**Hand-over after the customer visit: soap dispensing dish sponge**

The customer sells kitchen goods through supermarkets. It wants a sponge on a handle that carries its own washing-up liquid, for people who wash pans and plates under the tap with one hand free. Planned volume is 500,000 a year. It is a middle-priced item: every cent is looked at, but it mustn't feel like the cheapest on the shelf.

What they ask:

- At most 290 mm long and 85 mm wide, to fit the shelf tray. At most 140 g empty.
- At least 50 mL of liquid, with the level visible.
- Soap on demand from the hand that scrubs, with no more than 30 N from one finger. A full press gives 0.5 to 4 mL, also when nearly empty.
- No dripping when it hangs head down or lies by the sink.
- It takes 30 N of scrubbing force anywhere on the sponge, and a 50 N pull along the sponge's face when it snags on a pan.
- It also has to shift baked-on food that a sponge won't.
- A worn sponge is changed by hand, wet, without tools, with liquid still in the handle. Letting go of the old one takes at most 15 N.
- It is refilled from an ordinary bottle, through an opening of at least 16 mm.
- It hangs on kitchen hooks up to 6 mm thick.
- The handle goes through the dishwasher at up to 70 °C.

The maker is a housewares firm. It has wire forming and sheet pressing, brush tufting, injection and blow moulding (also in two materials), foam and textile cutting, printing, and assembly by welding, gluing and screwing. It buys springs, seals, valves and fasteners from the usual suppliers.

## Design

## What scrubbing and hanging do to the handle

The worst scrub is 30 N on the sponge's tip, about 125 mm ahead of the handle's weakest section: 3.8 N·m. A snag pulls the head with 50 N along its face. Hanging head down, the soap stands at most 145 mm above the outlet: 1,030 × 9.81 × 0.145 = 1.5 kPa. The outlet must hold that and still open under one finger.

## Soap from the hand that scrubs

| Option | Result |
|---|---|
| Soft handle, squeezed whole | Fewest pieces, but a firm scrubbing grip also squeezes out soap |
| Piston, 12 mm bore, 9 mm stroke | 1 mL at any fill, but adds a cylinder, a spring, a second valve and a seal sliding in soap |
| **Rubber dome on a rigid, sealed handle** | One moving wall that is its own spring; one slit valve lets soap out and air in |

The dome needs fewer pieces than the piston. Its opening is 32.6 × 23.8 mm, or 609 mm². Over 9 mm that is 5.5 mL, of which about half is displaced, because the skin between rim and pad follows only partly: 2.7 mL. I estimate 18 to 22 N. A 4 mm thick pad spreads the fingertip's push; the dome round it is 1.1 mm.

## Air limits the reservoir

The bought silicone valve opens at 2.5 kPa and vents inward at 0.5 kPa. In an empty handle, part of the stroke only compresses air: 66 mL × 3 / 104 = 1.9 mL. That leaves 0.8 mL. At about 94 mL nothing would be left, so I don't use the full 290 mm for soap. The bore averages about 480 mm² over 126 mm, which with the space under the dome makes 66 mL.

## A clear tube that leaves its mould

Two lengthwise halves would put a long welded seam on each side of the soap, and the ends would still need closing. Apart from the collar's weld, one tube needs only one, of about 150 mm round its mouth. Its bore widens from 21.4 mm at the neck to 34 × 26.8 mm at the mouth, so cores draw from both ends. The neck's thread is just under one turn, so these cores part at it without unscrewing.

The sponge face lies 30° to the handle. Halfway along the grip this leaves about 60 mm under the handle for the fingers.

At the dome's opening I count only the lower half of the tube, thinned for the grip, about 200 mm³ of section modulus: 3,800 / 200 = 19 MPa. Copolyester yields near 45 MPa.

## A head that lets go only when told

A friction catch that holds 50 N also needs 50 N to change the sponge. A bayonet would be turned by scrubbing. So the head slides on along the sponge's face, and a latch works across that direction.

- Two rails, 48 mm long, carry four hooks. With 30 N on the tip, the head pivots at the foot's front edge, 25 mm behind it. The rear hooks, 43 mm further back, take 30 × 25 / 43 = 17 N.
- A tooth stands 1.15 mm deep in a window of the carrier's tongue. At 50 N the tooth sees 50 × 4.7 / 22 = 11 MPa in bending, and the window's edge 50 / 5.2 = 10 MPa.
- The tongue is 14 mm wide and 2.1 mm thick. About 9 N on its tab frees it.

The valve stays with the handle, so a full one can change heads. The carrier's front edge is a scraper for baked-on food. The sponge is 106 × 75 mm, inside the 85 mm.

## Filling and hanging

The tail cap unscrews in about two turns and leaves 19.4 mm clear inside the thread. An O-ring 20 × 2 is squeezed from 2 to 1.6 mm, a fifth. An 8 mm hole through the cap would take a straight hook end, but a tight bend in 6 mm wire would stick in its 15 mm long waist and not reach round the 25 mm thick end. So the cap's skin ends in a soft loop, 4 mm thick, with a 12 mm opening. A full wand of about 190 g, with some 110 g of water in the sponge, puts 3 N on its two strands of 12.6 mm² each, about 0.12 MPa.

## Materials and processes

At 500,000 a year, moulds pay for every plastic piece. Whatever is welded is the same copolyester.

| Piece | Material | Process | What it asks of the shape |
|---|---|---|---|
| Body | clear copolyester | injection, cores from both ends, side core for the dome's opening | draft, flat weld faces |
| Grip | TPE | second shot on the body | 1.4 mm thick, ends at a step |
| Collar | black copolyester | injection | flat weld face |
| Button | TPE | second shot on the collar | no undercut, fed from below |
| Cap plug, cap core | copolyester | injection with side cores | hollow from one end |
| Cap skin | TPE | second shot on the core | even skin, loop on the parting line |
| Nose plate | clear copolyester | injection with side cores, then swaged | lip moulded upright |
| Valve ring | copolyester | injection | no undercut |
| Carrier | PP | injection, straight pull | windows under the hooks |
| Sponge | open-cell polyurethane foam | contour-cut on a router | one outline |
| Scourer | resin-bound nonwoven | steel-rule die | flat |

Bought: the 10.5 mm cross-slit valve and the EPDM O-ring.

## Order of assembly

1. Mould the grip onto the body, the cap skin onto its core and the button onto the collar.
2. Lay valve and ring in the nose plate; swage the lip over.
3. Weld the nose plate to the body, then the collar with its button.
4. Weld plug to cap core, fit the O-ring, screw the cap on, and leak-test at 20 kPa, eight times the valve's opening pressure, with the outlet plugged.
5. Glue scourer, sponge and carrier; slide the head on until it clicks.

## Check against the note

| Target | Verdict |
|---|---|
| 290 × 85 mm | Met: about 281 × 75 mm |
| 140 g | Met on estimates of 104 to 121 g; to be weighed |
| 50 mL, level visible | Met: 66 mL; clear behind the button and ahead of the grip |
| 0.5 to 4 mL a press | To be tested: estimated 3 mL at most, 0.8 mL nearly empty. A valve that opens at 3 kPa and vents at 1 kPa would leave only 0.2 to 0.5 mL there, a miss: its order must limit the two pressures to 3.4 kPa together, and samples must be checked |
| 30 N finger force | To be tested: estimated 22 N |
| No drips | Met at steady temperature, 1.5 against 2.5 kPa. Missed when it warms: from 20 to 30 °C, air and water vapour add about 3.4 + 1.9 = 5.3 kPa in a nearly empty handle, more than the valve holds, and may make it weep. Before release it needs a shut-off at the outlet, closed by hand after use, that still yields below the leak test's 20 kPa if left shut in the dishwasher; to be tested |
| 30 N scrubbing | Met by the body for a single push, 19 against 45 MPa. Not shown for repeated strokes, nor for the carrier's cored front: both to be worked out before release; welds and glue to be tested |
| 50 N pull | Met at the latch: 11 MPa in copolyester, and 10 MPa in PP, which yields near 30; welds and glue to be tested |
| Change by hand, 15 N | About 9 N for the tongue; to be tested with the foam behind it |
| Baked-on food | Scraper edge provided, but about 9 mm behind the sponge's tip, so the wand must be turned over and tilted; to be tested |
| 16 mm opening | Met: 19.4 mm |
| 6 mm hook | Met, for tight bends too: 6 mm wire bent to an inner radius of 6 mm leaves 12 mm for the 4 mm thick loop, and takes up 6 + 6 − √(6² − 2²) = 6.3 mm of its 12 mm opening |
| Dishwasher, 70 °C | To be tested, welds and bonds above all; the copolyester must be a grade that stays stiff above 70 °C, which plain PETG doesn't |
| Middle price | Not costed; pieces, moulds and assembly to be priced first |

The model doesn't include the change needed before release: it has no shut-off at the outlet.

Trade-offs I accept:

- The thumb meters the dose. In a nearly empty handle, a press under about 6 mm gives nothing.
- The lip over the valve's ring stands 2.7 mm above the floor and keeps back some 3 mL when the head is level.
- Closing a well-filled handle pushes out a little soap.
- The oval cap has no stop for its angle besides the rim.
- The O-ring's groove crosses a parting line, which must be kept free of flash.
- Pad, collar ends and hanging loop are 4 to 5 mm thick and may sink.
- The sponge is thicker than our die can cut, and routing costs more.

design.py (build123d, millimetres) builds the pieces and their assembly, and ends with product, the parts list, where each made piece names the folder of its shop programs. Its other words: bodies: what moves as one, the first standing still; joins: how the copies of a body hold; joints: a tree, each at 0 in the pose drawn; after: joints that move first; holds_by: the pair that keeps a setting, or hand, or load; lifted: off the floor for this move; stops: copies that meet at the end of a range; order: each copy with the way it comes from, and how far; show: about six seconds of the product at work; set: formed after fitting; comes_out: pulls right out; flexes: a piece that bends as the hinge; limbs: a latch, tab or flap that bends as part of its piece; yearly: how many are made in a year; spec: the ratings, loads, sizes and flows of such a product; lead: screwed in along its way.

FILE: design.py
"""Soap dispensing dish wand: a clear handle with a thumb pump, a slit valve and a slide-on sponge head."""
from functools import cache
from math import cos, degrees, radians, sin, tan

from build123d import *

PLAY, DRAFT, ROOT_R = 0.2, 1, 0.7
RIDGE_H, RIDGE_TIP, PILOT = 0.35, 0.2, 0.1  # ultrasonic welds: the ridge that melts, and the play of what locates the halves

# Handle: x runs along its axis to the tail, from 0 at the cap's seam; the button is up.
TILT = 12.6
SLANT = 30  # sponge face to handle axis
TAIL_W, TAIL_H = 16, 13.8
MOUTH_X, MOUTH_W, MOUTH_H = -140, 20.5, 17
# Oval sections: x, half width, half height, lean
TUBE = [(0, TAIL_W, TAIL_H, 0), (-35, 16.3, 14, 0), (-70, 16.9, 14.4, 15), (-105, 18.4, 15.6, 38), (MOUTH_X, MOUTH_W, MOUTH_H, 90 - SLANT)]
NECK_X, NECK_R = -15, 10.7
BORE = [(NECK_X, NECK_R, NECK_R, 0), (-42, 11.4, 10.9, 0), (-72, 12.7, 11.1, 15), (-106, 14.6, 11.6, 38), (-145, 17, 13.4, 90 - SLANT)]
SKIRT, GATE_Z = 0.5, -17.1  # square edge round the mouth; flat for the gate under its heel
GRIP_T, BAND = 1.4, 7
GRIP_EDGE = [(-95, -18), (-91.5, -8), (-87.5, -0.5), (-80, 6), (-72, 8), (-58, 8.2), (-47, 9.8), (-41.5, 12.2), (-37, 16)]  # x, z

# Button and collar; ovals and crowns are given by their half axes.
BUTTON_X = -93.5
SADDLE_X, SADDLE_Z, SADDLE_R = -92, 37, 31  # the collar's lower edge
SEAM_Z, SEAM_R = 14.4, 38  # its upper edge, a saddle too
CROWN, CROWN_Z, COLLAR_T, COLLAR_HOLE = (26.5, 16.4, 17.6), 5.2, 1.2, (16.3, 11.9)
DOME, DOME_T, PAD_Z, PAD_R = (16.9, 13.5), 1.1, 20.6, 45
PAD_T, PAD_BOSS, LINING_T, SPRUE_D = 4, (11.5, 8), 0.7, 2.5
LAND_Z, COLLAR_RIDGE = 12.8, (17.1, 12.55)  # flat weld land under the collar

# Cap
CAP_L, CAP_END, RIM_T, SKIN_T = 51.5, 21, 1.2, 1.5
LOOP_X, LOOP_D, LOOP_T = 59, 12, 4  # hanging loop: centre, opening, thickness
CORE_T, HOLLOW_L = 1.8, 47
RING_D, CORD, RING_X, GROOVE_W, SEAT_R, SEAT_L = 20, 2, -2.8, 2.6, 11.6, 5.4  # gland for O-ring 20 x 2
PLUG_R, PLUG_BORE_R, PLUG_L, PLUG_SPIGOT_L = 9.5, 7.6, 16.5, 5
PITCH, THREAD_H, THREAD_ROOT, THREAD_CREST, TURNS = 3, 1, 2.2, 0.8, 2  # thread 21 x 3
THREAD_X, THREAD_LAG = -7.6, 1.25  # start of the neck's thread, and of the plug's beyond it

# Head: z rises from the sponge's back, x runs to the heel, from 0 at the soap hole.
SPONGE_T, SCOURER_T, SOAP_D = 17, 4, 6
SPONGE_TIP, SPONGE_HEEL, SPONGE_CORNER, SPONGE_EDGE = -57, 49, 4, 2
SPONGE_SIDE = [(-55, 27.5), (-33, 34), (-5, 37.5), (20, 34.5), (38, 24)]
CARRIER_TIP, CARRIER_HEEL, CARRIER_CORNER, CARRIER_W = -49, 41, 5, 24
CARRIER_SIDE = [(-48, 14.5), (-28, 20), (4, CARRIER_W), (24, 22), (35, 15.5)]
CARRIER_H, FLOOR_T, WALL = 6.5, 2.4, 2
SCRAPER_HEEL, SCRAPER_LAND, SCOOP_X, SCOOP_END, SCOOP = -43, 0.7, -40, -30.5, 1
STOP_X, GUIDE_END = -18, 30  # ends of the slide, the front one
RAIL_Y, RAIL_T, LIP, HOOKS_X, HOOK_L = 7.5, 2, 1.8, (-8, 11), 10
TONGUE_ROOT, TONGUE_W, TONGUE_LIFT, TAB_END, TAB_H, TAB_R = 24, 14, 0.3, 47, 3.2, 4
LEAD_L, LEAD_H = 2, 0.9  # lead-ins of lips and hooks
CATCH_X, CATCH_L, CATCH_W, LATCH, SPOUT_Z = 40, 4.4, 6.6, 1.15, 4.6
FOOT_X, FOOT, PLATE_T, MOUTH_AT = 4.8, (36.8, 21.5), 2.05, 7.5
SPIGOT_X, SPIGOT, SPIGOT_H = 7, (32.6, 19.6), 1.3
RIDGE_X, RIDGE = 5.3, (29.2, 18.3)
VALVE_D, VALVE_CUP_D, VALVE_DROP, VALVE_DISH, VALVE_T, SLIT = 10.5, 7, 2.5, 0.8, 0.5, 5  # stock cross-slit valve 10.5
VALVE_Z, FLANGE_T, SQUEEZE = 7.5, 1.5, 0.3
VALVE_RING_D, VALVE_RING_H, BOSS_D = 12.3, 1.8, 16
SWAGE_T, SWAGE_H, SWAGE_LAP = 0.9, 1.4, 0.8  # lip that is swaged over the valve's ring

# Pump: the handle holds 66 mL. Empty, 1.9 mL of the stroke raise its air from the -0.5 kPa at which the valve vents to the 2.5 at which it opens.
# The full stroke sweeps about 2.7 mL under a fingertip and 3 under a thumb, so the last doses are still 0.8 to 1.1 mL.
STROKE, PETAL_SWING, LATCH_SWING, HEAD_TRAVEL = 9, 60, 6.3, 75

DOME_SWING = round(degrees(STROKE / COLLAR_HOLE[0]))
PLATE_Z = CARRIER_H + PLATE_T
WELD_Z = PLATE_Z + RIDGE_H
COLLAR_Z = LAND_Z + RIDGE_H
CORE_X = RIM_T + RIDGE_H
VALVE_RING_Z = VALVE_Z + FLANGE_T - SQUEEZE
CATCH_Z = FLOOR_T - LATCH
CHANNEL_Y = RAIL_Y + RAIL_T + LIP + PLAY
HOOK_Z = CARRIER_H - WALL
HOOKS = [(x, side * (CHANNEL_Y - LIP / 2)) for x in HOOKS_X for side in (1, -1)]
HEAD = Pos(MOUTH_X, 0, 0) * Rot(0, SLANT, 0) * Pos(-MOUTH_AT, 0, -WELD_Z - SPIGOT_H - SKIRT)
UP, BACK = (Align.CENTER, Align.CENTER, Align.MIN), (Align.MIN, Align.CENTER, Align.MIN)


def tube(rows, inset=0):
    with BuildPart() as form:
        for x, width, height, lean in rows:
            with BuildSketch(Plane((x, 0, 0), (0, 1, 0), (cos(radians(lean)), 0, sin(radians(lean))))):
                Circle(1)
                scale(by=(width - inset, (height - inset) / cos(radians(lean)), 1))
        loft()
    return form.part


def crown(inset=0):
    """The ellipsoid on which collar and dome lie."""
    with BuildPart() as form:
        add(Solid.make_sphere(1), rotation=(0, 90, 0))
        scale(by=tuple(h - inset for h in CROWN), about=(0, 0, 0))
    return Pos(BUTTON_X, 0, CROWN_Z) * form.part


def oval_post(half_axes, grow=0, draft=-DRAFT, foot=0):
    """An upright oval through the button, of that size at the seam; it widens upward by the draft."""
    with BuildPart() as post:
        for z in (foot, 2 * SEAM_Z):
            with BuildSketch(Plane((BUTTON_X, 0, z))):
                Ellipse(*(h + grow + (z - SEAM_Z) * tan(radians(draft)) for h in half_axes))
        loft()
    return post.part


def roller(x, z, radius):
    """A cylinder that lies across the handle."""
    return Solid.make_cylinder(radius, 60, Plane((x, -30, z), (0, 0, 1), (0, 1, 0)))


def thread(root, way, start, turns, x):
    """A right-hand ridge on the radius root, outward (way 1) or inward (-1); start is in turns from the underside."""
    sunk, crest = root - way * 0.3, root + way * THREAD_H
    with BuildPart() as ridge:
        with BuildSketch(Plane.XZ):
            Polygon((sunk, -THREAD_ROOT / 2), (crest, -THREAD_CREST / 2), (crest, THREAD_CREST / 2), (sunk, THREAD_ROOT / 2), align=None)
        sweep(path=Edge.make_helix(PITCH, PITCH * turns, root), is_frenet=True)
    return Plane((x - start * PITCH, 0, 0), (0, 0, -1), (-1, 0, 0)) * Rot(0, 0, 360 * start) * ridge.part


def socket(play=0):
    """The room under the collar's flat weld face."""
    return crown(COLLAR_T + play).split(Plane.XY.offset(COLLAR_Z), Keep.BOTTOM).split(Plane.XY.offset(CROWN_Z + 0.5))


def weld_ridge(plane, half_axes):
    """An oval energy director, drawn as moulded: the horn melts it flat, and the seam closes on its stop"""
    with BuildPart() as ridge:
        for side, mode in ((1, Mode.ADD), (-1, Mode.SUBTRACT)):
            for z, half in ((0, RIDGE_TIP / 2 + RIDGE_H), (RIDGE_H, RIDGE_TIP / 2)):
                with BuildSketch(plane.offset(z)):
                    Ellipse(*(h + side * half for h in half_axes))
            loft(mode=mode)
    return ridge.part


@cache
def grip_zone():
    """All that lies round the grip's recess in the body."""
    with BuildPart() as zone:
        with BuildSketch(Plane.XZ):
            with BuildLine():
                Spline(*GRIP_EDGE)
                Polyline(GRIP_EDGE[-1], (-BAND, GRIP_EDGE[-1][1]), (-BAND, GRIP_EDGE[0][1]), GRIP_EDGE[0])
            make_face()
        extrude(amount=MOUTH_W, both=True)
        add(tube(TUBE, GRIP_T), mode=Mode.SUBTRACT)
    return zone.part


@cache
def handle_form():
    """Body and grip as one solid."""
    with BuildPart() as form:
        add(tube(TUBE))
        extrude(form.faces().filter_by(GeomType.PLANE).sort_by(Axis.X)[0], amount=SKIRT)
        with BuildSketch(Plane(HEAD * Pos(SPIGOT_X, 0, WELD_Z))):  # spigot that enters the nose plate's rim
            Ellipse(*SPIGOT)
        extrude(amount=SPIGOT_H)
        split(bisect_by=Plane.XY.offset(GATE_Z))
        add(roller(SADDLE_X, SADDLE_Z, SADDLE_R), mode=Mode.SUBTRACT)
        add(Pos(0, 0, -RIDGE_H) * socket(PILOT))  # boss that locates the collar
        add(weld_ridge(Plane((BUTTON_X, 0, LAND_Z)), COLLAR_RIDGE))
    return form.part


@cache
def reservoir():
    with BuildPart() as room:
        with BuildSketch():  # neck, and the O-ring's seat with its lead-in
            step = SEAT_R - NECK_R
            Polygon((0, 0), (0, SEAT_R + 0.6), (-1.2, SEAT_R), (-SEAT_L, SEAT_R), (-SEAT_L - step, NECK_R), (NECK_X, NECK_R), (NECK_X, 0), align=None)
        revolve(axis=Axis.X)
        add(thread(NECK_R, -1, 0.04, 0.92, THREAD_X), mode=Mode.SUBTRACT)  # just short of a turn, so that two cores draw straight
        add(tube(BORE))
    return room.part


def make_body():
    with BuildPart() as body:
        add(handle_form())
        add(grip_zone(), mode=Mode.SUBTRACT)
        add(reservoir(), mode=Mode.SUBTRACT)
        add(oval_post(COLLAR_HOLE, draft=DRAFT), mode=Mode.SUBTRACT)  # opening under the button
    return body.part


def make_grip():
    with BuildPart() as grip:
        add(tube(TUBE))
        add(grip_zone(), mode=Mode.INTERSECT)
    return grip.part


@cache
def make_collar():
    with BuildPart() as collar:
        add(crown())
        add(roller(SADDLE_X, SADDLE_Z + RIDGE_H, SADDLE_R), mode=Mode.INTERSECT)
        add(roller(BUTTON_X, SEAM_Z + SEAM_R, SEAM_R), mode=Mode.SUBTRACT)  # the ledge on which the dome is bonded
        add(socket(), mode=Mode.SUBTRACT)
        add(oval_post(COLLAR_HOLE), mode=Mode.SUBTRACT)
    return collar.part


@cache
def button_form():
    with BuildPart() as form:
        add(crown() & oval_post(DOME))  # a narrow groove stays round it, where the steel shuts on the collar
        add(roller(BUTTON_X, SEAM_Z + SEAM_R, SEAM_R), mode=Mode.INTERSECT)
        add(crown(DOME_T / 2) & oval_post(COLLAR_HOLE, foot=COLLAR_Z))  # lines the collar's hole and covers its edge
        add(roller(BUTTON_X, PAD_Z + PAD_R, PAD_R), mode=Mode.SUBTRACT)  # dished thumb pad
    return form.part


@cache
def button_room():
    """The dome's inside; a boss stiffens the pad, so that a fingertip drives all of it."""
    with BuildPart() as room:
        add(crown(DOME_T) & oval_post(COLLAR_HOLE, -LINING_T))
        add(oval_post(PAD_BOSS, -0.3, 5 * DRAFT, PAD_Z - PAD_T), mode=Mode.SUBTRACT)
        fillet(room.edges().filter_by(lambda edge: edge.bounding_box().min.Z > PAD_Z - PAD_T + 1), ROOT_R)
        with Locations((BUTTON_X, 0, COLLAR_Z)):  # stub of the sprue
            Cone(SPRUE_D / 2, SPRUE_D / 2 + 0.2, PAD_T, align=UP, mode=Mode.SUBTRACT)
    return room.part


def make_button():
    with BuildPart() as button:
        add(button_form())
        add(button_room(), mode=Mode.SUBTRACT)
    return button.part


def cap_form(inset=0):
    with BuildPart() as form:
        with BuildSketch(Plane.XZ):
            Rectangle(CAP_L - CAP_END, 2 * (TAIL_H - inset), align=BACK[:2])
            with Locations((CAP_L - CAP_END, 0)):
                Ellipse(CAP_END - inset, TAIL_H - inset)
            split(bisect_by=Plane.XZ)
        revolve(axis=Axis.X)
        scale(by=(1, (TAIL_W - inset) / (TAIL_H - inset), 1), about=(0, 0, 0))
    return form.part


def cap_oval(inset, front, back, draft=0):
    """A length of the cap's oval; it narrows toward the tail by the draft."""
    with BuildPart() as form:
        for x in (front, back):
            with BuildSketch(Plane.YZ.offset(x)):
                Ellipse(*(h - inset - (x - front) * tan(radians(draft)) for h in (TAIL_W, TAIL_H)))
        loft()
    return form.part


@cache
def core_room():
    """The core's hollow, open toward the plug."""
    with BuildPart() as room:
        add(cap_oval(SKIN_T + CORE_T, CORE_X, HOLLOW_L, DRAFT))
        add(cap_form(SKIN_T + CORE_T), mode=Mode.INTERSECT)
    return room.part


@cache
def core_form():
    """A closed shell under the skin."""
    with BuildPart() as form:
        add(cap_form(SKIN_T))
        split(bisect_by=Plane.YZ.offset(CORE_X))
    return form.part


def make_cap_core():
    with BuildPart() as core:
        add(core_form())
        add(core_room(), mode=Mode.SUBTRACT)
    return core.part


@cache
def skin_form():
    with BuildPart() as form:
        add(cap_form())
        split(bisect_by=Plane.YZ.offset(CORE_X))
        with Locations((LOOP_X, 0, 0)):  # hanging loop, rooted in the skin's tip
            Torus((LOOP_D + LOOP_T) / 2, LOOP_T / 2)
    return form.part


def make_cap_skin():
    with BuildPart() as skin:
        add(skin_form())
        add(core_form(), mode=Mode.SUBTRACT)
    return skin.part


@cache
def plug_form():
    land, front, back = SEAT_R - PLAY, RING_X - GROOVE_W / 2, RING_X + GROOVE_W / 2
    with BuildPart() as form:
        with BuildSketch(Plane.XZ):  # closed toward the soap, with the O-ring's groove
            rim = [(RIM_T, 0), (RIM_T, TAIL_W), (0.2, TAIL_W), (0, TAIL_H - 0.5), (0, SEAT_R + 0.5), (-0.9, land)]  # a cone centres it, and a flat ring stops it
            Polygon(*rim, (back + 0.1, land), (back, RING_D / 2), (front, RING_D / 2), (front - 0.1, land), (front - 0.9, land),
                    (front - 2.5, PLUG_R), (0.5 - PLUG_L, PLUG_R), (0.2 - PLUG_L, PLUG_R - 0.5), (-PLUG_L, 0), align=None)
        revolve(axis=Axis.X)
        add(cap_oval(0.3, -PLUG_L, RIM_T), mode=Mode.INTERSECT)
        for half_turn in range(2 * TURNS):
            add(thread(PLUG_R, 1, half_turn / 2, 0.5, THREAD_X - THREAD_LAG))
        add(cap_oval(SKIN_T + CORE_T + PILOT, RIM_T, RIM_T + PLUG_SPIGOT_L, DRAFT))  # spigot for the core
        add(weld_ridge(Plane.YZ.offset(RIM_T), [h - SKIN_T - CORE_T / 2 for h in (TAIL_W, TAIL_H)]))
    return form.part


def plug_room():
    """Hollow from the rear, so that it adds no air to the handle."""
    bore = Solid.make_cone(PLUG_BORE_R, PLUG_BORE_R + 0.5, PLUG_L + RIM_T - WALL, Plane.YZ.offset(WALL - PLUG_L))
    return bore + cap_oval(SKIN_T + 2 * CORE_T, RIM_T, RIM_T + PLUG_SPIGOT_L, -DRAFT)


def make_cap_plug():
    with BuildPart() as plug:
        add(plug_form())
        add(plug_room(), mode=Mode.SUBTRACT)
    return plug.part


def make_cap_seal():
    with BuildPart() as seal:
        Torus((RING_D + CORD) / 2, CORD / 2)
    return seal.part


def nose_heel():
    """Two walls that close the step behind the carrier's guides, one on each side of the tongue."""
    with BuildPart() as walls:
        for inset, side, mode in ((PLAY, 1, Mode.ADD), (WALL, -1, Mode.SUBTRACT)):
            for z in (CARRIER_H, FLOOR_T + PLAY):
                with BuildSketch(Plane((FOOT_X, 0, z))):
                    Ellipse(*(h - inset - side * (CARRIER_H - z) * tan(radians(DRAFT)) for h in FOOT))
            loft(mode=mode)
        with BuildSketch(Plane((GUIDE_END + 1, 0, CARRIER_H))):
            with GridLocations(0, 2 * RAIL_Y + MOUTH_W, 1, 2):
                Rectangle(MOUTH_W, MOUTH_W, align=BACK[:2])
        add(extrude(amount=-CARRIER_H, taper=DRAFT, mode=Mode.PRIVATE), mode=Mode.INTERSECT)
    return walls.part


def make_nose_plate(swaged=True):
    rail_x, rail_l, top = (STOP_X + GUIDE_END) / 2, GUIDE_END - STOP_X, VALVE_RING_Z + VALVE_RING_H
    lip_z, rim_z, pocket = HOOK_Z - PLAY, PLATE_Z + SPIGOT_H, VALVE_RING_D / 2 + PILOT
    with BuildPart() as plate:
        with BuildSketch(Plane((rail_x, 0, FLOOR_T + PLAY))):  # the rails' lips, with a lead-in from the side and from above
            with Locations((0, RAIL_Y + RAIL_T / 2)):
                Trapezoid(rail_l - 1, RAIL_T / 2 + LIP, 35, 80, align=(Align.CENTER, Align.MIN))
            mirror(about=Plane.XZ)
        extrude(amount=lip_z - FLOOR_T - PLAY)
        with BuildSketch(Plane.XZ):
            Polygon((STOP_X, lip_z), (STOP_X, lip_z - 1.5 * LEAD_H), (HOOKS_X[0] - HOOK_L / 2, lip_z), align=None)
        extrude(amount=CHANNEL_Y, both=True, mode=Mode.SUBTRACT)
        with BuildSketch(Plane((rail_x, 0, CARRIER_H))):  # rails
            with GridLocations(0, 2 * RAIL_Y + RAIL_T, 1, 2):
                Rectangle(rail_l, RAIL_T)
        extrude(amount=FLOOR_T + PLAY - CARRIER_H, taper=DRAFT)
        for x, z, size in ((FOOT_X, CARRIER_H, FOOT), (FOOT_X, CARRIER_H + 1.2, FOOT), (MOUTH_AT - 0.8, rim_z, (2 * MOUTH_H + 0.5, MOUTH_W + 0.3))):
            with BuildSketch(Plane((x, 0, z))):  # foot, with a shoulder up to the body's mouth
                Ellipse(*size)
        loft(ruled=True)
        for z, play in ((PLATE_Z, PILOT / 2), (rim_z, 2 * PILOT)):
            with BuildSketch(Plane((SPIGOT_X, 0, z))):  # its rim takes the body's spigot all round, and stops the weld
                Ellipse(*(h + play for h in SPIGOT))
        loft(mode=Mode.SUBTRACT)
        add(weld_ridge(Plane((RIDGE_X, 0, PLATE_Z)), RIDGE))
        add(nose_heel())
        with BuildSketch(Plane.XZ):  # latch tooth with its ramp
            Polygon((CATCH_X + 0.08, CARRIER_H), (CATCH_X - CATCH_L - 0.8, CARRIER_H), (CATCH_X - CATCH_L - 0.6, TAB_H + 0.6),
                    (CATCH_X - 0.8, CATCH_Z), (CATCH_X, CATCH_Z), align=None)
        extrude(amount=CATCH_W / 2, both=True)
        with BuildSketch(Plane.YZ.offset(GUIDE_END)):  # its sides' draft, and a groove that cores it out
            with Locations((CATCH_W / 2, 0)):
                Polygon((0, CARRIER_H), (-0.1, CATCH_Z), (0, CATCH_Z), align=None)
            mirror(about=Plane.YZ)
            Trapezoid(WALL, CARRIER_H, 90 - DRAFT, align=UP[1:])
        extrude(amount=TAB_END, mode=Mode.SUBTRACT)
        with BuildSketch(Plane.XZ):  # valve boss and spout
            Polygon((0, SPOUT_Z), (VALVE_D / 2, SPOUT_Z), (RAIL_Y - 0.3, CARRIER_H), (BOSS_D / 2, PLATE_Z - 1), (BOSS_D / 2 - 0.2, top), (0, top), align=None)
        revolve()
        for d, floor in ((VALVE_CUP_D + 0.5, SPOUT_Z), (VALVE_D + 2 * PLAY, VALVE_Z), (2 * pocket, VALVE_RING_Z)):
            with BuildSketch(Plane.XY.offset(floor)):  # outlet, valve pocket, and the step that limits the ring's squeeze
                Circle(d / 2)
            extrude(amount=top - floor, taper=-DRAFT, mode=Mode.SUBTRACT)
        floor = plate.faces().filter_by(Plane.XY).filter_by_position(Axis.Z, PLATE_Z - 0.1, PLATE_Z + 0.1).sort_by(SortBy.AREA)[-1]
        fillet(floor.inner_wires()[0].edges(), ROOT_R)
        with BuildSketch(Plane.XY.offset(top)) as lip:  # moulded upright, then swaged over the ring
            Circle(pocket + PILOT + SWAGE_T)
            Circle(pocket + PILOT, mode=Mode.SUBTRACT)
            stock = lip.sketch_local.area * SWAGE_H
            if swaged:
                Circle(pocket + SWAGE_T / 2)
                Circle(VALVE_RING_D / 2 - SWAGE_LAP, mode=Mode.SUBTRACT)
        extrude(amount=stock / lip.sketch.area)
    return plate.part


@cache
def valve_form():
    """The head is dished toward the soap: it must snap through to let soap out, but lets air in easily."""
    cup, low = VALVE_CUP_D / 2, VALVE_T - VALVE_DROP
    with BuildPart() as form:
        with BuildSketch(Plane.XZ):
            Polygon((0, VALVE_DISH - VALVE_DROP), (cup - VALVE_T, -VALVE_DROP), (cup, -VALVE_DROP), (cup, 0), (VALVE_D / 2, 0), (VALVE_D / 2, FLANGE_T),
                    (cup - VALVE_T, FLANGE_T), (cup - VALVE_T, low), (0, low + VALVE_DISH), align=None)
        revolve()
    return form.part

def make_valve():
    with BuildPart() as valve:
        add(valve_form())
        with BuildSketch():
            RegularPolygon(SLIT / 2, 4)
        extrude(amount=-VALVE_DROP, mode=Mode.SUBTRACT)
    return valve.part


def make_valve_petal():
    """The moving part of the bought valve: one of the four lips between its slits."""
    with BuildPart() as petal:
        with BuildSketch(Plane.XY.offset(-VALVE_DROP)):
            Polygon((0, 0), (SLIT / 2, 0), (0, SLIT / 2), align=None)
        extrude(amount=VALVE_DROP)
        add(valve_form(), mode=Mode.INTERSECT)
    return petal.part


def make_valve_ring():
    with BuildPart() as ring:
        Cylinder(VALVE_RING_D / 2, VALVE_RING_H, align=UP)
        with Locations((0, 0, VALVE_RING_H)):
            CounterSinkHole(VALVE_CUP_D / 2, VALVE_CUP_D / 2 + 1)
    return ring.part

def outline(tip, side, heel, corner):
    """A blunt tip, curved sides and a round heel."""
    with BuildSketch() as shape:
        with BuildLine():
            Spline(*side, (heel, 0), *[(x, -y) for x, y in side[::-1]])
            ThreePointArc((side[0][0], -side[0][1]), (tip, 0), side[0])
        make_face()
        fillet(shape.vertices(), corner)
    return shape.face()


def carrier_form(inset=0):
    """The carrier's crowned outside, or with an inset the room under it."""
    with BuildPart() as form:
        for z, lean in ((0, 0), (CARRIER_H * 0.6, 0.7), (CARRIER_H, 2.2)):
            with BuildSketch(Plane.XY.offset(z)):
                add(outline(CARRIER_TIP, CARRIER_SIDE, CARRIER_HEEL, CARRIER_CORNER))
                scale(by=(1 - (inset + lean / 3) / CARRIER_HEEL, 1 - (inset + lean) / CARRIER_W, 1), about=(0, 0, 0))
        loft()
    return form.part


@cache
def carrier_underside():
    """All that is cored out from the sponge's side."""
    front, back, edge_z = SCRAPER_HEEL + 1.2, GUIDE_END - WALL, CARRIER_H - SCRAPER_LAND
    with BuildPart() as room:
        with BuildSketch(Plane.XZ):  # pocket under scoop and guides
            Polygon((front, 0), (back, 0), (back - 0.2, HOOK_Z), (SCOOP_END, HOOK_Z), (SCOOP_X + 3, HOOK_Z - SCOOP), (front + 0.2, HOOK_Z - SCOOP), align=None)
        extrude(amount=CARRIER_W, both=True)
        add(carrier_form(WALL), mode=Mode.INTERSECT)
        with BuildSketch(Plane((STOP_X - WALL, 0, 0))):  # the channel's walls, and a rib to the scraper
            Rectangle(70, 2 * (CHANNEL_Y + WALL), align=BACK[:2])
            Rectangle(60, 0.6 * WALL)
        extrude(amount=CARRIER_H, taper=-DRAFT, mode=Mode.SUBTRACT)
        with BuildSketch():  # windows under the hooks
            with Locations(*HOOKS):
                Rectangle(HOOK_L + 0.5, LIP + 0.5)
        extrude(amount=HOOK_Z, taper=DRAFT)
        for x, y in HOOKS:
            with BuildSketch(Plane((x + HOOK_L / 2, y, HOOK_Z), (1, 0, 0), (0, -1, 0))):  # the hooks' lead-ins
                Polygon((-LEAD_L, 0), (0.1, 0), (0.1, LEAD_H), align=None)
            extrude(amount=LIP / 2 + 0.15, both=True)
        with BuildSketch(Plane.XZ):  # the scraper's bevel
            Polygon((SCRAPER_HEEL, 0), (CARRIER_TIP + 1, edge_z), (2 * CARRIER_TIP, edge_z), (2 * CARRIER_TIP, 0), align=None)
        extrude(amount=2 * CARRIER_W, both=True)
        with Locations((TONGUE_ROOT, 0, 0)):  # keeps the tongue clear of the glue
            Box(40, TONGUE_W + WALL, TONGUE_LIFT, align=BACK)
    return room.part


def make_carrier():
    catch, over = CATCH_X + 2 * PLAY, CARRIER_H + 0.6
    with BuildPart() as carrier:
        add(carrier_form())
        with BuildSketch(Plane.XZ):  # scoop behind the scraper's edge, and the step behind the guides
            with BuildLine():
                scoop = ThreePointArc((CARRIER_TIP, over), (SCOOP_X, CARRIER_H - SCOOP), (SCOOP_END, over))
                Line(scoop @ 1, scoop @ 0)
            make_face()
            Polygon((GUIDE_END - 0.2, over), (GUIDE_END, FLOOR_T), (TAB_END, FLOOR_T), (TAB_END, over), align=None)
        extrude(amount=CARRIER_W + 1, both=True, mode=Mode.SUBTRACT)
        with BuildSketch(Plane((STOP_X + 0.07, 0, FLOOR_T))):  # channel; its end is the front stop
            Rectangle(70, 2 * CHANNEL_Y, align=BACK[:2])
        extrude(amount=CARRIER_H, taper=-DRAFT, mode=Mode.SUBTRACT)
        with Locations(*[(x, y * 1.01, HOOK_Z) for x, y in HOOKS]):  # hooks over the rails
            Box(HOOK_L, LIP + PLAY, WALL, align=UP)
        with BuildSketch(Plane.XZ):  # latch tongue, with the release tab across its end; the tooth rides over the tab's slopes
            Polygon((TONGUE_ROOT, 0), (TAB_END, 0), (TAB_END - 0.05, FLOOR_T - 0.4), (TAB_END - 1.8, TAB_H), (TAB_END - 3.2, TAB_H), (TAB_END - 5.2, FLOOR_T),
                    (TONGUE_ROOT, FLOOR_T), align=None)
        extrude(amount=TONGUE_W / 2, both=True)
        with BuildSketch(Plane((TAB_END, 0, 0))):  # its round corners
            Rectangle(2 * TAB_R, 2 * TONGUE_W)
            RectangleRounded(TONGUE_W, TONGUE_W, TAB_R, align=(Align.MAX, Align.CENTER), mode=Mode.SUBTRACT)
        extrude(amount=TAB_H, mode=Mode.SUBTRACT)
        with BuildSketch():  # slots that free it
            with Locations((TONGUE_ROOT, 0)), GridLocations(0, TONGUE_W + WALL, 1, 2):
                SlotOverall(40, WALL, align=BACK[:2])
            with Locations((catch, 0)):  # window for the tooth, which pulls in the tongue's plane and can't lever it open
                RectangleRounded(CATCH_L - 0.6, CATCH_W + 3 * PLAY, 0.4, align=(Align.MAX, Align.CENTER))
        extrude(amount=FLOOR_T, mode=Mode.SUBTRACT)
        Cone(VALVE_D / 2 + 0.6, VALVE_D / 2, SPOUT_Z, align=UP)  # soap hole with a rim that bears on the spout
        Cone(SOAP_D / 2, SOAP_D / 2 + 0.6, SPOUT_Z, align=UP, mode=Mode.SUBTRACT)
        add(carrier_underside(), mode=Mode.SUBTRACT)
    return carrier.part


def make_sponge():
    with BuildPart() as sponge:
        extrude(outline(SPONGE_TIP, SPONGE_SIDE, SPONGE_HEEL, SPONGE_CORNER), amount=SPONGE_T, dir=(0, 0, 1))
        fillet(sponge.edges().group_by(Axis.Z)[-1], SPONGE_EDGE)
        Hole(SOAP_D / 2)  # soap passage
    return sponge.part


def make_scourer():
    with BuildPart() as scourer:
        extrude(outline(SPONGE_TIP, SPONGE_SIDE, SPONGE_HEEL, SPONGE_CORNER), amount=SCOURER_T, dir=(0, 0, 1))
    return scourer.part


def spot(frame, *xyz):
    return list((frame * Pos(*xyz)).position)


def way(frame, *xyz):
    return list((frame * Pos(*xyz)).position - frame.position)


heel = (Rot(0, TILT, 0) * HEAD * Pos(SPONGE_HEEL, 0, -SPONGE_T - SCOURER_T)).position
handle = Pos(-heel) * Rot(0, TILT, 0)
head = handle * HEAD
petals = {f"Valve petal-{k + 1}": head * Location((0, 0, VALVE_Z), 90 * k) for k in range(4)}

if __name__ == "__main__":
    assembly = Compound(children=[
        handle * make_body(),  # Body-1
        handle * make_grip(),  # Grip-1
        handle * make_collar(),  # Collar-1
        handle * make_button(),  # Button-1
        handle * make_cap_plug(),  # Cap plug-1
        handle * make_cap_core(),  # Cap core-1
        handle * make_cap_skin(),  # Cap skin-1
        handle * Location((RING_X, 0, 0), (0, 90, 0)) * make_cap_seal(),  # Cap seal-1
        head * make_nose_plate(),  # Nose plate-1
        head * Pos(0, 0, VALVE_Z) * make_valve(),  # Valve-1
        *[place * make_valve_petal() for place in petals.values()],  # Valve petal
        head * Pos(0, 0, VALVE_RING_Z) * make_valve_ring(),  # Valve ring-1
        head * make_carrier(),  # Carrier-1
        head * Pos(0, 0, -SPONGE_T) * make_sponge(),  # Sponge-1
        head * Pos(0, 0, -SPONGE_T - SCOURER_T) * make_scourer(),  # Scourer-1
    ])

VALVE = {"bought": "silicone cross-slit valve 10.5 with dished head, 30 Shore A, slit 5, opens at 2.5 kPa, vents inward at 0.5 kPa", "material": "silicone", "finish": "#3c8cf0 plastic"}
OPEN, SHUT = dict.fromkeys(petals, PETAL_SWING), dict.fromkeys(petals, 0)

product = {
    "name": "Soap dispensing dish wand",
    "yearly": 500000,
    "pieces": {
        "Body": {"folder": "body", "material": "copolyester", "finish": "clear"},
        "Grip": {"folder": "grip", "material": "TPE", "finish": "#2b2b2b rubber"},
        "Collar": {"folder": "collar", "material": "copolyester", "finish": "black plastic"},
        "Button": {"folder": "button", "material": "TPE", "finish": "#2b2b2b rubber"},
        "Cap plug": {"folder": "cap_plug", "material": "copolyester", "finish": "clear"},
        "Cap core": {"folder": "cap_core", "material": "copolyester", "finish": "clear"},
        "Cap skin": {"folder": "cap_skin", "material": "TPE", "finish": "#2b2b2b rubber"},
        "Cap seal": {"bought": "ORING 20x2", "material": "rubber EPDM"},
        "Nose plate": {"folder": "nose_plate", "material": "copolyester", "finish": "clear", "set": True},
        "Valve": VALVE,
        "Valve petal": VALVE,
        "Valve ring": {"folder": "valve_ring", "material": "copolyester", "finish": "clear"},
        "Carrier": {"folder": "carrier", "material": "PP", "finish": "white plastic"},
        "Sponge": {"folder": "sponge", "material": "foam", "finish": "#ecd862 foam"},  # open-cell polyurethane slab; too thick for the steel-rule die, so it is contour-cut
        "Scourer": {"folder": "scourer", "material": "felt", "finish": "#1c2850 felt"},  # resin-bound nonwoven nylon
    },
    "bodies": {"handle": ["Body-1"], "button": ["Button-1"], "cap": ["Cap plug-1", "Cap core-1", "Cap skin-1", "Cap seal-1"],
               "head": ["Carrier-1", "Sponge-1", "Scourer-1"], **{name: [name] for name in petals}},
    "joins": [
        ["Grip-1", "Body-1", "overmould"],
        ["Cap skin-1", "Cap core-1", "overmould"],
        ["Button-1", "Collar-1", "overmould"],  # bonded all round, on the ledge and in the hole
        ["Nose plate-1", "Body-1", "weld"],  # ultrasonic, airtight along the ridge
        ["Collar-1", "Body-1", "weld"],  # the same, on the flat land; the collar's lower edge is the stop
        ["Cap plug-1", "Cap core-1", "weld"],  # the same, on the rim
        ["Nose plate-1", "Valve ring-1", "stake"],  # the swaged lip holds the ring on its step; the valve's flange seals
        ["Sponge-1", "Carrier-1", "glue"],  # waterproof reactive hot melt on the flame-treated back
        ["Scourer-1", "Sponge-1", "glue"],
    ],
    "joints": [
        {"name": "button", "type": "hinge", "on": "handle", "moves": "button", "at": spot(handle, BUTTON_X + COLLAR_HOLE[0], 0, PAD_Z - PAD_T),
         "axis": [0, -1, 0], "range": [0, DOME_SWING], "flexes": "Button-1"},
        # The valve's lips also bend inward, to let air in as the dome returns
        *[{"name": name, "type": "hinge", "on": "handle", "moves": name, "at": spot(place, SLIT / 2, 0, -VALVE_DROP), "axis": way(place, 1, -1, 0),
           "range": [0, PETAL_SWING], "flexes": name, "holds_by": "load"} for name, place in petals.items()],
        {"name": "cap", "type": "screw", "on": "handle", "moves": "cap", "at": spot(handle), "axis": way(handle, 1, 0, 0), "pitch": PITCH,
         "range": [0, 360 * TURNS], "comes_out": True, "lifted": True, "holds_by": ["Cap seal-1", "Body-1"]},
        # The tooth in the tongue's window holds the head at home; the hand holds it only once released
        {"name": "head", "type": "slide", "on": "handle", "moves": "head", "at": spot(head), "axis": way(head, -1, 0, 0),
         "range": [0, HEAD_TRAVEL], "comes_out": True, "lifted": True, "after": {"latch": LATCH_SWING}, "holds_by": "hand"},
    ],
    "limbs": [{"name": "latch", "of": "Carrier-1", "box": [[TONGUE_ROOT + WALL / 2, -(TONGUE_W + WALL) / 2, 0], [TAB_END + 1, (TONGUE_W + WALL) / 2, CARRIER_H]],
               "at": spot(head, TONGUE_ROOT + WALL / 2, 0, FLOOR_T / 2), "axis": [0, 1, 0], "range": [0, LATCH_SWING]}],
    "stops": [
        {"joint": "cap", "at": 0, "between": ["Cap plug-1", "Body-1"]},
        {"joint": "head", "at": 0, "between": ["Carrier-1", "Nose plate-1"]},
    ],
    "order": [
        {"put": ["Body-1"]},
        {"put": ["Grip-1"], "from": way(handle, 1, 0, 0), "travel": 100},  # moulded in place, not slid on
        {"group": "nose", "steps": [
            {"put": ["Nose plate-1"]},
            # The valve and its lips are one moulding and go in at once
            *[{"put": [name], "from": way(head, 0, 0, 1), "travel": 12} for name in ["Valve-1", *petals, "Valve ring-1"]]]},
        {"put": ["@nose"], "from": way(head, 0, 0, -1), "travel": 20},
        {"group": "pump", "steps": [
            {"put": ["Collar-1"]},
            {"put": ["Button-1"], "from": way(handle, 0, 0, 1), "travel": 15}]},  # moulded in place, not laid in
        {"put": ["@pump"], "from": way(handle, 0, 0, 1), "travel": 25},
        {"group": "cap", "steps": [
            {"put": ["Cap core-1"]},
            {"put": ["Cap skin-1"], "from": way(handle, 1, 0, 0), "travel": 55},  # moulded in place, not slid on
            {"put": ["Cap plug-1"], "from": way(handle, -1, 0, 0), "travel": 15},
            {"put": ["Cap seal-1"], "from": way(handle, -1, 0, 0), "travel": 25}]},
        {"put": ["@cap"], "from": way(handle, 1, 0, 0), "travel": 25, "lead": PITCH, "at": spot(handle)},
        {"group": "head", "steps": [
            {"put": ["Sponge-1"]},
            {"put": ["Scourer-1"], "from": way(head, 0, 0, -1), "travel": 20},
            {"put": ["Carrier-1"], "from": way(head, 0, 0, 1), "travel": 20}]},
        {"put": ["@head"], "from": way(head, -1, 0, 0), "travel": 90},
    ],
    "show": [
        {"move": {"button": 2 / 3 * DOME_SWING, **OPEN}, "seconds": 0.8},
        {"move": {"button": 0, **SHUT}, "seconds": 0.6},
        {"move": {"latch": LATCH_SWING}, "seconds": 0.3},
        {"move": {"head": HEAD_TRAVEL}, "seconds": 1},
        {"move": {"head": 0}, "seconds": 1},
        {"move": {"latch": 0}, "seconds": 0.2},
        {"move": {"cap": 360 * TURNS}, "seconds": 1.2},
        {"move": {"cap": 0}, "seconds": 1.2},
    ],
    "spec": {
        "size": [278, 76, None],
        "grams": 104,
        "loads": [{"on": "Carrier-1", "newtons": 30, "way": way(head, 0, 0, 1)}, {"on": "Carrier-1", "newtons": 50, "way": way(head, -1, 0, 0)},
                  {"in": "Body-1", "bar": 0.2}],
        "flows": [{"of": "dish soap", "bar": 0.04, "in": spot(handle, -40), "out": spot(head, 0, 0, -SPONGE_T / 2), "open": OPEN, "shut": SHUT}],
    },
}
